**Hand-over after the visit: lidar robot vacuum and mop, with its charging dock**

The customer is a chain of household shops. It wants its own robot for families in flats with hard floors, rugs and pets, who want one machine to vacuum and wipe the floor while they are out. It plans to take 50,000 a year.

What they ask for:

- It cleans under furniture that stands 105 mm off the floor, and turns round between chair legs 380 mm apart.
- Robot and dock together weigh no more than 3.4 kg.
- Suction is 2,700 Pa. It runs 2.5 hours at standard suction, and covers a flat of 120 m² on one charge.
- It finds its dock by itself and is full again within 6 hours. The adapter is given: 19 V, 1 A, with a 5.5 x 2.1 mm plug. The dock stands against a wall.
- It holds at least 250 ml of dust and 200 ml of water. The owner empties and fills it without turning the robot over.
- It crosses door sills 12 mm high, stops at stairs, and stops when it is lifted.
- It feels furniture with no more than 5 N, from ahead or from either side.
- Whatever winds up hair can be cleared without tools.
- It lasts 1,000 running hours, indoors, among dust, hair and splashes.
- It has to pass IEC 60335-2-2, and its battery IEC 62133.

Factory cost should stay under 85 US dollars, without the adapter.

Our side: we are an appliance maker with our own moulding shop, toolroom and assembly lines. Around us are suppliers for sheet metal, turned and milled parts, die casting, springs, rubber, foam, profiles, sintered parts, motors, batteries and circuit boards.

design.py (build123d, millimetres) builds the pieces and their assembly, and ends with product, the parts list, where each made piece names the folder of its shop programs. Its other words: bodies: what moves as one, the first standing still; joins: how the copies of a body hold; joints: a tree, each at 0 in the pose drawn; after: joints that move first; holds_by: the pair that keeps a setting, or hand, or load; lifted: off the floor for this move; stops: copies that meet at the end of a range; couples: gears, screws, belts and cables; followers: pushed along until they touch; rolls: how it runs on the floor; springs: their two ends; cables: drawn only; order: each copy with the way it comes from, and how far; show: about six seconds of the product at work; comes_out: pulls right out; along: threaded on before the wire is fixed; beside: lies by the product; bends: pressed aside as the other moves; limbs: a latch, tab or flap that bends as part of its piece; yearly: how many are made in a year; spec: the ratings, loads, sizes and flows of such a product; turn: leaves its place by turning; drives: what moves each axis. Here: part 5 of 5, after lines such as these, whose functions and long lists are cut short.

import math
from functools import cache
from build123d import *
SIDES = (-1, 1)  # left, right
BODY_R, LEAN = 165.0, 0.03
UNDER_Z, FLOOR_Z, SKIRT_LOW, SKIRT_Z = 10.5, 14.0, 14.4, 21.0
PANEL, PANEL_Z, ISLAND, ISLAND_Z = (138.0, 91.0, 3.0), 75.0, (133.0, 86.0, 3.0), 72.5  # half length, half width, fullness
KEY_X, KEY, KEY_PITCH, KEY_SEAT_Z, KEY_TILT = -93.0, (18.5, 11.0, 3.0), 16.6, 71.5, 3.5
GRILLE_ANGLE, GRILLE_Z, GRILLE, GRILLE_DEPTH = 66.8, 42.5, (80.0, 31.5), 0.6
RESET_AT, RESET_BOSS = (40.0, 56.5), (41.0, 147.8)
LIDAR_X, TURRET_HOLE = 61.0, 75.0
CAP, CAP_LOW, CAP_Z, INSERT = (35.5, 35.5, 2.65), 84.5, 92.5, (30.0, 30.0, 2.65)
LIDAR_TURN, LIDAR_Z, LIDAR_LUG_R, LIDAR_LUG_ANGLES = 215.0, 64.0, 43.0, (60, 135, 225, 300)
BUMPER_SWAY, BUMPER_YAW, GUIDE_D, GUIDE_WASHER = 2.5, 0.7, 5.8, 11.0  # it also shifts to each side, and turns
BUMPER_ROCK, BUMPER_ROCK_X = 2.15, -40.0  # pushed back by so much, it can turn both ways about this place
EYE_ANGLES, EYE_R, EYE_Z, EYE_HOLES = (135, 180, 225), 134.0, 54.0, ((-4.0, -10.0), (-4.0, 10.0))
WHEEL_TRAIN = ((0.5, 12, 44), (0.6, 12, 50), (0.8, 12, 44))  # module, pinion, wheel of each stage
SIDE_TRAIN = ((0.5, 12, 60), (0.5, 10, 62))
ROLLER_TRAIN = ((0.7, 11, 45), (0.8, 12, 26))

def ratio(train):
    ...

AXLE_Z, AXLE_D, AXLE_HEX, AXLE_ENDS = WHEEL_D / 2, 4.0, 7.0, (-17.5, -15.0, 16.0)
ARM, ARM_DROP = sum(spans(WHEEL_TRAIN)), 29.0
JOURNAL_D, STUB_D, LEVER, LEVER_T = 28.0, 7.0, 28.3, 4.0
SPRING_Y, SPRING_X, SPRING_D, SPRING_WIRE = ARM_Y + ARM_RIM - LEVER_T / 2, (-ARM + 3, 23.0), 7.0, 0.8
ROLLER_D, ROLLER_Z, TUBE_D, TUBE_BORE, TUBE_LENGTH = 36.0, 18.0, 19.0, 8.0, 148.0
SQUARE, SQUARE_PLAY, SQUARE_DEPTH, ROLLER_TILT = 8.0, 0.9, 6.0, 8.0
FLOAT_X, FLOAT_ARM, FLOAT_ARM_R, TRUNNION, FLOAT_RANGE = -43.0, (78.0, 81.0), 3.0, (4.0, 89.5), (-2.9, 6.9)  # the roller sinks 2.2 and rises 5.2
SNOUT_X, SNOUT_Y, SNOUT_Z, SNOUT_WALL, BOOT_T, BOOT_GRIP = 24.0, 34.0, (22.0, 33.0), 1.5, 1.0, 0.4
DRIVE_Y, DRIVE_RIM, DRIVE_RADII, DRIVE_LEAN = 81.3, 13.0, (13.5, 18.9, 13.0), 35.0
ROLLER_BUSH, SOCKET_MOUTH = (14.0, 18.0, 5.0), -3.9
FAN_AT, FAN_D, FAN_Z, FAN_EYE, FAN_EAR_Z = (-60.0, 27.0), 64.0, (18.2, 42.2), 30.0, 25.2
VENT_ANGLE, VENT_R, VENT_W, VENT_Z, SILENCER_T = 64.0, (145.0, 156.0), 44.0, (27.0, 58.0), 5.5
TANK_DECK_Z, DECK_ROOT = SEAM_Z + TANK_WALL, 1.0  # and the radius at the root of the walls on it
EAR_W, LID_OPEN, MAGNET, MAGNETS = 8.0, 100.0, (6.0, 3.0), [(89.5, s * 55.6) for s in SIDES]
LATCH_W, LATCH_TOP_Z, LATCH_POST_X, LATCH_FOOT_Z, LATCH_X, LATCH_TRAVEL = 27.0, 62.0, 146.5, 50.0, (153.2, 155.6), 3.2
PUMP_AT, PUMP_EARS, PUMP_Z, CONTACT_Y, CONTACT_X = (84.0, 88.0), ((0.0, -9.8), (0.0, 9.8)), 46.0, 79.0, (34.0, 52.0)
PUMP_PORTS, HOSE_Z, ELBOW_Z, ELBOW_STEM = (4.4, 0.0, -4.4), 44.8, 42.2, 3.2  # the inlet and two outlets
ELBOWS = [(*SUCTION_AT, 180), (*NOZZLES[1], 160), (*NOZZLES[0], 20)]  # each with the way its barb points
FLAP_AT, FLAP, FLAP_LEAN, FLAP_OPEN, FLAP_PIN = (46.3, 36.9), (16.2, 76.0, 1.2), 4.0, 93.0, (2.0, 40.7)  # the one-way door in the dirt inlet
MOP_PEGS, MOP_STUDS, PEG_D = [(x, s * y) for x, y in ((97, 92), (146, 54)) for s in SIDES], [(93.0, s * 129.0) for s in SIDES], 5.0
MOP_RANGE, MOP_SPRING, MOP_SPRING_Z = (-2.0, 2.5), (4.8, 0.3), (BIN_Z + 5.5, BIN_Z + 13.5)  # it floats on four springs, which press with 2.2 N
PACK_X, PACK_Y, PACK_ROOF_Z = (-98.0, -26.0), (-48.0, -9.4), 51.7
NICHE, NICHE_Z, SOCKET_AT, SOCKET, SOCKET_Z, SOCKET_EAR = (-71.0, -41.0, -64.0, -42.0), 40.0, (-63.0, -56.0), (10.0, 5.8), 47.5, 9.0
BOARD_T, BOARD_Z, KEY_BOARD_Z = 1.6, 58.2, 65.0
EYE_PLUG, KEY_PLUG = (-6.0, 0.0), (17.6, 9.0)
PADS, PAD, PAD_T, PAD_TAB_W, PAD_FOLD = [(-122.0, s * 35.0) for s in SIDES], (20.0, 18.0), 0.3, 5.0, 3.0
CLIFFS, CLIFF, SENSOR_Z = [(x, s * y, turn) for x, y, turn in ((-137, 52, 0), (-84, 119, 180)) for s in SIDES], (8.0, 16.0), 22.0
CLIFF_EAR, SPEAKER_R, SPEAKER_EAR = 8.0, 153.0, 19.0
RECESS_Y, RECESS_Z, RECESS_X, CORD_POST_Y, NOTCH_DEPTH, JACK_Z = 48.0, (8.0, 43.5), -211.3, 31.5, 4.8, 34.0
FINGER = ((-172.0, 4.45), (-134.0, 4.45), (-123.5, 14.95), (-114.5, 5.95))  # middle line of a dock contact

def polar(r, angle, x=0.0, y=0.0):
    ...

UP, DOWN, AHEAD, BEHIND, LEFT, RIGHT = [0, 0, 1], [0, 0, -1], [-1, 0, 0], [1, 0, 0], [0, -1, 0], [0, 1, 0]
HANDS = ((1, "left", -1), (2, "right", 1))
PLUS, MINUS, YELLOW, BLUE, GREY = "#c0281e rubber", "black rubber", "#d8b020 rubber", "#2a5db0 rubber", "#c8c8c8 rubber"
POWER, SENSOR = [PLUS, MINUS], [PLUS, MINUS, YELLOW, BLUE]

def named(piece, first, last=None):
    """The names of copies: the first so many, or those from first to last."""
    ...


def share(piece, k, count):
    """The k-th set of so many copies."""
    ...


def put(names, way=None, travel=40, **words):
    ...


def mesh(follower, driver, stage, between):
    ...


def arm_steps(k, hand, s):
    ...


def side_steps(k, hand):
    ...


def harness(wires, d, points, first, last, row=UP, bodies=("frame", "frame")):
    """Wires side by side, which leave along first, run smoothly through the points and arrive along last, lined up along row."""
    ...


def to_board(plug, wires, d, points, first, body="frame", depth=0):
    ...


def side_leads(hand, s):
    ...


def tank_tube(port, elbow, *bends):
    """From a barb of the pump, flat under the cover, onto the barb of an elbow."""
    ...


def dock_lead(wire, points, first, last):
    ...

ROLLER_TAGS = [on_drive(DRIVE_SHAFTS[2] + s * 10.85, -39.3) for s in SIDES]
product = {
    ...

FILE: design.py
    "couples": [
        *(couple for k, hand, _ in HANDS for couple in (
            mesh(f"{hand} second gear", f"{hand} wheel", WHEEL_TRAIN[2], [f"Second gear-{k}", f"Axle gear-{k}"]),
            mesh(f"{hand} first gear", f"{hand} second gear", WHEEL_TRAIN[1], [f"First gear-{k}", f"Second gear-{k}"]),
            mesh(f"{hand} wheel rotor", f"{hand} first gear", WHEEL_TRAIN[0], [f"Pinion-{k}", f"First gear-{k}"]),
            mesh(f"{hand} brush idler", f"{hand} brush", SIDE_TRAIN[1], [f"Side idler-{k}", f"Side gear-{k}"]),
            mesh(f"{hand} brush rotor", f"{hand} brush idler", SIDE_TRAIN[0], [f"Pinion-{2 + k}", f"Side idler-{k}"]))),
        mesh("roller idler", "roller", ROLLER_TRAIN[1], ["Roller idler-1", "Roller gear-1"]),
        mesh("roller rotor", "roller idler", ROLLER_TRAIN[0], ["Roller pinion-1", "Roller idler-1"]),
        {"follows": "lidar rotor", "drive": "lidar", "between": ["Lidar pulley-1", "Lidar head-1"], "belt": "Lidar belt-1"},
    ],
    "followers": [{"joint": f"{hand} switch lever", "between": [f"Switch lever-{k}", f"{hand.title()} arm-1"], "toward": -1} for k, hand, _ in HANDS],
    # Torques: the motor's rated and stall torque in N m, times the ratio, times 0.9 for each stage; the roller's motor is cut off at 2 A, the wheels' at 1 A
    "drives": [
        *(drive for k, hand, _ in HANDS for drive in (
            {"joint": f"{hand} wheel", "by": [f"Wheel motor-{k}", f"Wheel rotor-{k}"], "rated": round(0.004 * ratio(WHEEL_TRAIN) * 0.9 ** 3, 2), "peak": round(0.0165 * ratio(WHEEL_TRAIN) * 0.9 ** 3, 2), "speed": 510},
            {"joint": f"{hand} brush", "by": [f"Side motor-{k}", f"Side rotor-{k}"], "rated": round(0.0012 * ratio(SIDE_TRAIN) * 0.9 ** 2, 2), "peak": round(0.006 * ratio(SIDE_TRAIN) * 0.9 ** 2, 2), "speed": 900})),
        {"joint": "roller", "by": ["Roller motor-1", "Roller rotor-1"], "rated": round(0.007 * ratio(ROLLER_TRAIN) * 0.9 ** 2, 2), "peak": round(0.021 * ratio(ROLLER_TRAIN) * 0.9 ** 2, 2), "speed": 7200},
        {"joint": "fan", "by": ["Blower-1", "Impeller-1"], "rated": 0.011, "peak": 0.02, "speed": 108000},
        {"joint": "lidar", "by": ["Lidar motor-1", "Lidar pulley-1"], "rated": 0.002, "peak": 0.006, "speed": 1800},
    ],
    "rolls": {"along": AHEAD, "wheels": [["left wheel", "Tyre-1"], ["right wheel", "Tyre-2"], ["caster roller", "Caster roller-1"]]},
    "springs": [
        *({"copy": f"Wheel spring-{k}", "from": [f"{hand} arm", [SPRING_X[0], s * SPRING_Y, AXLE_Z + LEVER]], "to": ["frame", [SPRING_X[1], s * SPRING_Y, AXLE_Z + LEVER]]} for k, hand, s in HANDS),
        {"copy": "Latch spring-1", "from": ["container", [LATCH_POST_X, 0, TANK_DECK_Z]], "to": ["latch", [LATCH_POST_X, 0, LATCH_FOOT_Z]]},
        *({"copy": spring, "from": ["container", [*peg, MOP_SPRING_Z[1]]], "to": ["mop", [*peg, MOP_SPRING_Z[0]]]} for spring, peg in zip(named("Mop spring", 4), MOP_PEGS)),
    ],
    "limbs": [{"name": name, "of": "Key pad-1", "box": [[KEY_X + s * KEY_PITCH / 2 - 6.5, -6.5, KEY_SEAT_Z], [KEY_X + s * KEY_PITCH / 2 + 6.5, 6.5, PANEL_Z + 1]],
               "at": [KEY_X + s * (KEY_PITCH / 2 - 6.5), 0, PANEL_Z], "axis": [0, s, 0], "range": [0, KEY_TILT]} for name, s in zip(("power key", "home key"), SIDES)],
    "bends": [["Leaf spring-1", "Bumper-1"], ["Boot-1", "Roller housing-1"]],
    "beside": ["Dock base-1"],
    # Rails: 19 V 1 A from the adapter (bought, not drawn), through the dock's fuse, switch and contacts to the pads; from there a charger chip, which needs no
    # processor, fills the pack with 0.75 A, and a diode feeds both converters. 14.4 V from the pack, through a 7 A fuse and the main switch, for all motors;
    # 5 V 2 A for lidar (switched), pump and speaker; 3.3 V 2 A for navigation computer, motor processor, gyroscope and sensors. The power key or the dock closes
    # the main switch, and the processor holds it; switched off, the robot draws 40 uA. Wheel motors (limited to 1 A): a DRV8870 bridge and a shunt each, plug
    # "wheel", which also carries the Hall encoder. Roller (2 A) and side brushes (0.4 A stalled, each behind a resettable fuse): a MOSFET, a diode and a shunt
    # each, plugs "roller" and "brush". Pump (0.2 A) and lidar motor: a MOSFET and a diode each, plugs "pump" and "lidar", the last with the scanner's serial
    # line. Blower (1.9 A): its own driver, with speed in and out on plug "fan". Cliff sensors: plugs "floor" and "nose"; bumper forks: "nose"; infrared boards:
    # "eye"; speaker: "speaker"; reset key: "reset". Leads to the top shell lie in a loop, so that it can be raised to unplug them.
    # Plugs are keyed by series (JST SH, GH, ZH, PH) and poles: a lead fits no socket where it would do harm.
    # There is no stop button: the wheel-drop switches (plugs "drop") have the processor shut off every drive, and the power key (plug "keys") the main switch.
    "cables": [
        *(cable for _, hand, s in HANDS for cable in side_leads(hand, s)),
        *harness([*POWER, YELLOW], 1.5, [(-45.5, PACK_Y[0] + 0.6, 35), (-45, -54.5, 32.5), (-44.5, -59.5, 24), (-48.5, -60, 17), (-55.5, -59, 15), (-61.8, -57, 19.5), (*SOCKET_AT, 27), (*SOCKET_AT, NICHE_Z - 4)],
                 LEFT, UP, BEHIND),  # long enough to be plugged with the pack outside its bay
        *to_board("battery", [MINUS, MINUS, YELLOW, PLUS, PLUS], 1.4, [(*SOCKET_AT, SOCKET_Z + 1.5), (-52, -55, 54), (-35, -54, 53.5), (-22, -44, 57), (-10, -35, 61), (-2, -26, 62), (-11, -19, 62)], (0.3, 0, 1), depth=4),
        *to_board("roller", [MINUS], 1.4, [ROLLER_TAGS[0], (5, -38, 44), (-6, -36, 49), (-14, -34, 57), (-22, -33, 62)], (-0.6, 1, 0.3), "brush deck"),
        *to_board("roller", [PLUS], 1.4, [ROLLER_TAGS[1], (14, -41, 57), (2, -40, 63), (-10, -37, 65.5), (-22, -32, 64)], AHEAD, "brush deck"),
        *to_board("lidar", [*SENSOR, GREY], 0.8, [(LIDAR_X - 32, 0, LIDAR_Z - 1.2), (16, 5, 63), (10, 26, 64), (-2, 36, 64), (-12, 26, 64), (-12, 6, 64), (-22, -4, 62)], AHEAD),
        *to_board("fan", SENSOR, 1.1, [(*polar(FAN_D / 2, -20, *FAN_AT), 33), (-23, 9, 35.5), (-19, 1, 43), (-16, -1, 53), (-13, 4, 60.5), (-22, 9, 62)], (1, -0.5, 0)),
        *to_board("pump", POWER, 0.9, [(CONTACT_X[0] + 3, CONTACT_Y - 3, TANK_DECK_Z + 5.5), (31, 72, 47), (21, 62, 53), (4, 50, 60.5), (-20, 22, 62)], AHEAD),
        *to_board("speaker", POWER, 0.9, [(*polar(SPEAKER_R - 2, -GRILLE_ANGLE), SENSOR_Z + 26), (52, -130, 57), (44, -110, 61), (36, -99.5, 63), (22, -98.8, 63.5), (0, -98.6, 63.5), (-25, -92, 63), (-43, -75, 62)], UP),
        *to_board("reset", [BLUE, MINUS], 0.7, [(RESET_BOSS[0] - 3, RESET_BOSS[1] + 3, 55), (37.5, 145, 57.5), (33, 140.5, 60), (20, 139.5, 61), (-20, 139.5, 61), (-62, 138.5, 62), (-75, 130, 63), (-76, 112, 64.5),
                                                (-66, 98, 65), (-78, 74, 66.5), (-85, 51, 66.4)], LEFT),
        *to_board("pads", [PLUS], 1.4, [(PADS[0][0], PADS[0][1] + 7.5, FLOOR_Z + PAD_T), (-126, -27, 36), (-135, -23, 54), (-131, -20, 61.5)], UP),
        *to_board("pads", [MINUS], 1.4, [(PADS[1][0], PADS[1][1] - 7.5, FLOOR_Z + PAD_T), (-122, 25, 38), (-118, 8, 48), (-122, -14, 49), (-133, -21, 53), (-131, -19, 61.5)], UP),
        *to_board("eye middle", SENSOR, 0.7, [(-EYE_R - EYE_PLUG[0], 0, EYE_Z + BOARD_T + 2.2), (-126, 3.5, 64.5), (-123.5, 13, 66), (-120, 26, 66), (-108, 31, 66), (-97, 26, 66), (-102, 18, 66.2), (-112, 18.5, 66.4)], UP),
        *to_board("keys", SENSOR, 0.7, [(KEY_X + KEY_PLUG[0], KEY_PLUG[1], KEY_BOARD_Z + BOARD_T + 1.4), (-71, 16, 67), (-54, 20, 66.5), (-46, 31, 66.5), (-56, 41, 66.5), (-71, 38, 66.8), (-75.5, 31, 66.6)], RIGHT),
        # On the container: the pump's lead and its silicone tubes
        *harness(POWER, 0.9, [(CONTACT_X[1] - 7, CONTACT_Y + 6, TANK_DECK_Z + 2), (CONTACT_X[1] - 1, PUMP_AT[1] + 3, TANK_DECK_Z + 1.5), (PUMP_AT[0] - 15, PUMP_AT[1] + 3, TANK_DECK_Z + 1.5)],
                 RIGHT, BEHIND, RIGHT, ("container", "container")),
        tank_tube(PUMP_PORTS[0], ELBOWS[0]), tank_tube(PUMP_PORTS[2], ELBOWS[1]),
        tank_tube(PUMP_PORTS[1], ELBOWS[2], (114, 87), (125, 84), (134, 76.5), (137.9, 64), (138, 45), (138, 0), (138, -45), (137.9, -61), (135, -68.6)),
        # In the dock: socket to board, and board to each contact
        *(dock_lead(wire, [(RECESS_X + 13, s * 1.5, JACK_Z), (-194, -5 + s, 34 + s), (-194, -34, 34 + s), (-199, -44, 37 + s), (-204.5 + s * 1.2, -44, 46), (-206.5, -39, 56), (-211 + s, -28, 53.6)], BEHIND, DOWN) for s, wire in zip(SIDES, POWER)),
        dock_lead(PLUS, [(-213, -20, 53.6), (-205.5, -35, 57.5), (-202, -42, 46), (-196, -42, 30), (-190, -36, 10), (FINGER[0][0], PADS[0][1], 5)], UP, BEHIND),
        dock_lead(MINUS, [(-209, -20, 53.6), (-206.5, -33, 58.5), (-204.5, -41.5, 46), (-205, -41, 36), (-204, -28, 25), (-196, 14, 14), (-186, 33, 6), (FINGER[0][0], PADS[1][1], 5)], UP, BEHIND),
    ],
    "order": [
        put("Chassis-1"), put(named("Charging pad", 2), DOWN), put([*named("Cliff sensor", 4), "Speaker-1", "Bay contacts-1", "Pack socket-1"], UP, 60),
        put([*named("Sensor screw", 3, 9), "Socket screw-1"], UP, 60),
        put("Caster stem-1", DOWN), put("Caster clip-1", AHEAD, 10),
        {"group": "caster", "steps": [put("Caster fork-1"), put("Caster roller-1", DOWN), put("Caster pin-1", LEFT)]}, put("@caster", DOWN),
        *(step for k, hand, s in HANDS for step in (
            {"group": f"{hand} arm", "steps": arm_steps(k, hand, s)}, put(f"@{hand} arm", UP, 70), put(f"{hand.title()} wheel housing-1", UP), put(share("Housing screw", k, 3), UP),
            put([f"Drop switch-{k}", f"Switch lever-{k}"], UP), put(share("Switch screw", k, 2), UP), put(f"Wheel spring-{k}", UP),
            {"group": f"{hand} side drive", "steps": side_steps(k, hand)}, put(f"@{hand} side drive", UP, 60), put(share("Side drive screw", k, 2), UP))),
        {"group": "roller module", "steps": [
            put("Roller housing-1"),
            {"group": "roller drive", "steps": [
                put("Roller gear case-1"), put(["Roller bush-1", "Gear pin-7"], LEFT), put(["Roller motor-1", "Roller rotor-1"], RIGHT), put(named("Roller motor screw", 2), LEFT),
                put("Roller gear-1", LEFT), put("Roller idler-1", LEFT), put("Roller pinion-1", LEFT), put("Roller gear cover-1", LEFT), put(named("Gear cover screw", 2), LEFT)]},
            put("@roller drive", LEFT, 60), put(named("Gear case screw", 2), LEFT), put("Boot-1", BEHIND)]},
        put("@roller module", UP, 70), put(named("Roller housing screw", 2), UP),
        put(["Blower-1", "Impeller-1"], UP, 60), put(named("Blower screw", 3), UP), put("Fan gasket-1", UP),
        {"group": "duct", "steps": [put("Duct floor-1"), put("Duct-1", UP)]}, put("@duct", UP), put(named("Duct screw", 2), UP), put("Port gasket-1", BEHIND),
        {"group": "exhaust", "steps": [put("Exhaust duct-1"), put("Exhaust lid-1", UP), put("Silencer-1", [*polar(1, VENT_ANGLE), 0])]}, put("@exhaust", UP, 60), put(named("Exhaust screw", 2), UP),
        put("Retainer-1", UP, 60), put(named("Guide screw", 4), UP), put("Leaf spring-1", UP), put("Leaf screw-1", UP),
        *(put(f"Bumper fork-{k}", path=[[*polar(6.5, 45 * s), 0], [0, 0, 60]]) for k, _, s in HANDS), put(named("Sensor screw", 2), UP, 60),  # each fork slides sideways over its vane
        put("Main board-1", UP), put(named("Main board screw", 4), UP),
        {"group": "container", "steps": [
            put("Tank base-1"), put("Inlet flap-1", UP), put("Tank top-1", UP), put(named("Mop spring", 4), DOWN),
            *(step for k, hand, _ in HANDS for step in (
                {"group": f"{hand} tail roller", "steps": [put(f"Tail roller-{k}"), put(f"Tail pin-{k}", LEFT)]}, put(f"@{hand} tail roller", DOWN))),
            put(["Pump-1", "Tank contacts-1", "Fill plug-1", "Latch spring-1", "Filter gasket-1", *named("Magnet", 2), *named("Hose elbow", 3)], UP), put(named("Pump screw", 3), UP),
            put("Pump cover-1", UP), put(named("Pump cover screw", 3), UP),
            put("Latch-1", UP), put("Latch screw-1", UP), put(["Lid gasket-1", "Filter-1"], UP), put("Bin lid-1", UP), put(named("Magnet", 3, 4), UP),
            put("Hinge pin-1", LEFT, 18), put("Hinge pin-2", RIGHT, 18)]},
        put("@container", BEHIND, 130),
        {"group": "top", "steps": [
            put("Top shell-1"), put("Key pad-1", UP), put("Panel-1", UP), put("Turret cage-1", UP), put(named("Turret screw", 4), DOWN), put("Turret insert-1", UP),
            put(["Lidar base-1", "Lidar head-1", "Lidar motor-1", "Lidar pulley-1", "Lidar belt-1"], DOWN, 70), put(named("Lidar screw", 4), DOWN),
            put(named("Infrared shroud", 3), DOWN, 50), put(["Key board-1", *named("Infrared board", 3), "Reset key-1"], DOWN, 50), put([*named("Key board screw", 2), *named("Infrared board screw", 6), "Reset key screw-1"], DOWN)]},
        put("@top", UP, 70), put(named("Shell screw", 10), DOWN, 70),
        {"group": "bumper", "steps": [put("Bumper-1"), put(["Window-1", "Rub strip-1"], AHEAD, 170)]}, put("@bumper", path=[[-10, 0, 0], [0, 0, 80]]), put(named("Bumper screw", 6), DOWN),
        put("Battery pad-1", DOWN, 60), put("Battery-1", DOWN, 60), put("Battery door-1", DOWN), put(named("Door screw", 2), DOWN),
        {"group": "roller", "steps": [
            put("Roller tube-1"), put([*named("Flap sleeve", 2), *named("Bristle row", 2)], LEFT, TUBE_LENGTH + 10),
            put("Drive cap-1", LEFT), put("Idle cap-1", RIGHT), put("Roller pin-1", RIGHT), put("Bearing cap-1", RIGHT), put(["Bearing inner ring-1", "Bearing outer ring-1"], RIGHT)]},
        put("@roller", turn={"at": [0, -DRIVE_Y - SOCKET_MOUTH - SQUARE_DEPTH / 2, ROLLER_Z], "axis": BEHIND, "angle": -ROLLER_TILT}, path=[[0, *polar(SQUARE_DEPTH + 1.8, -ROLLER_TILT)], [0, 0, -45]]),
        {"group": "guard", "steps": [put("Roller guard-1"), put("Guard lip-1", BEHIND)]}, put("@guard", DOWN),
        *(step for k, hand, _ in HANDS for step in (
            {"group": f"{hand} brush", "steps": [put(f"Brush hub-{k}"), put(share("Tuft", k, 2), DOWN)]}, put(f"@{hand} brush", DOWN))),
        {"group": "mop", "steps": [put("Mop plate-1"), put("Mop cloth-1", DOWN)]}, put("@mop", DOWN),
        {"group": "dock", "steps": [
            put("Dock body-1"), put("Jack-1", AHEAD), put("Jack nut-1", path=[[12, 0, 0], [0, 0, -50]]), put(["Dock board-1", "Baffle-1"], UP), put(named("Dock board screw", 2), UP),
            put("Dock band-1", UP), put("Dock cap-1", UP), put(named("Dock cap screw", 2), DOWN, 60),
            {"group": "dock base", "steps": [put("Dock base-1"), put(named("Dock contact", 2), UP), put(named("Dock foot", 4), DOWN)]},
            put("@dock base", DOWN), put(named("Dock base screw", 4), DOWN)]},
        put("@dock", AHEAD),
    ],

    "show": [
        {"move": {"power key": KEY_TILT}, "seconds": 0.15}, {"move": {"power key": 0}, "seconds": 0.15},
        {"move": {"lidar": 540, "fan": 1440, "inlet flap": FLAP_OPEN - 10}, "seconds": 0.6, "steady": True},
        {"move": {"roll": 150, "lidar": 1800, "fan": 5040, "roller": 1800, "left brush": 900, "right brush": 900}, "seconds": 1.8, "steady": True},
        {"move": {"bumper.slide": BUMPER_ROCK, "bumper.turn": BUMPER_YAW, "brush deck": FLOAT_RANGE[1], "mop": MOP_RANGE[1]}, "seconds": 0.25},
        {"move": {"bumper.slide": 0, "bumper.turn": 0, "brush deck": 0, "mop": 0, "caster": 180}, "seconds": 0.3},
        {"move": {"roll": 0, "lidar": 2520, "fan": 7200, "roller": 2880, "left brush": 1440, "right brush": 1440}, "seconds": 1.2, "steady": True},
        {"move": {"left arm": ARM_DROP, "right arm": ARM_DROP, "inlet flap": 0}, "seconds": 0.5}, {"move": {"left arm": 0, "right arm": 0}, "seconds": 0.4},
        {"move": {"latch": LATCH_TRAVEL}, "seconds": 0.2}, {"move": {"container": 130}, "seconds": 0.8}, {"move": {"bin lid": LID_OPEN}, "seconds": 0.6},
    ],
    "spec": {
        "grams": 2950,
        "size": [None, 2 * BODY_R, CAP_Z], "volts": 14.4, "run_hours": 2.5,
        "watts": 18,  # the mean at standard suction; at full suction it draws 45
        "flows": [{"of": "air", "bar": 0.027, "in": [SNOUT_X - 3, 0, sum(SNOUT_Z) / 2], "out": [*polar(sum(VENT_R) / 2, VENT_ANGLE), GRILLE_Z], "open": {"inlet flap": FLAP_OPEN}, "bore": 8}],
    },
}
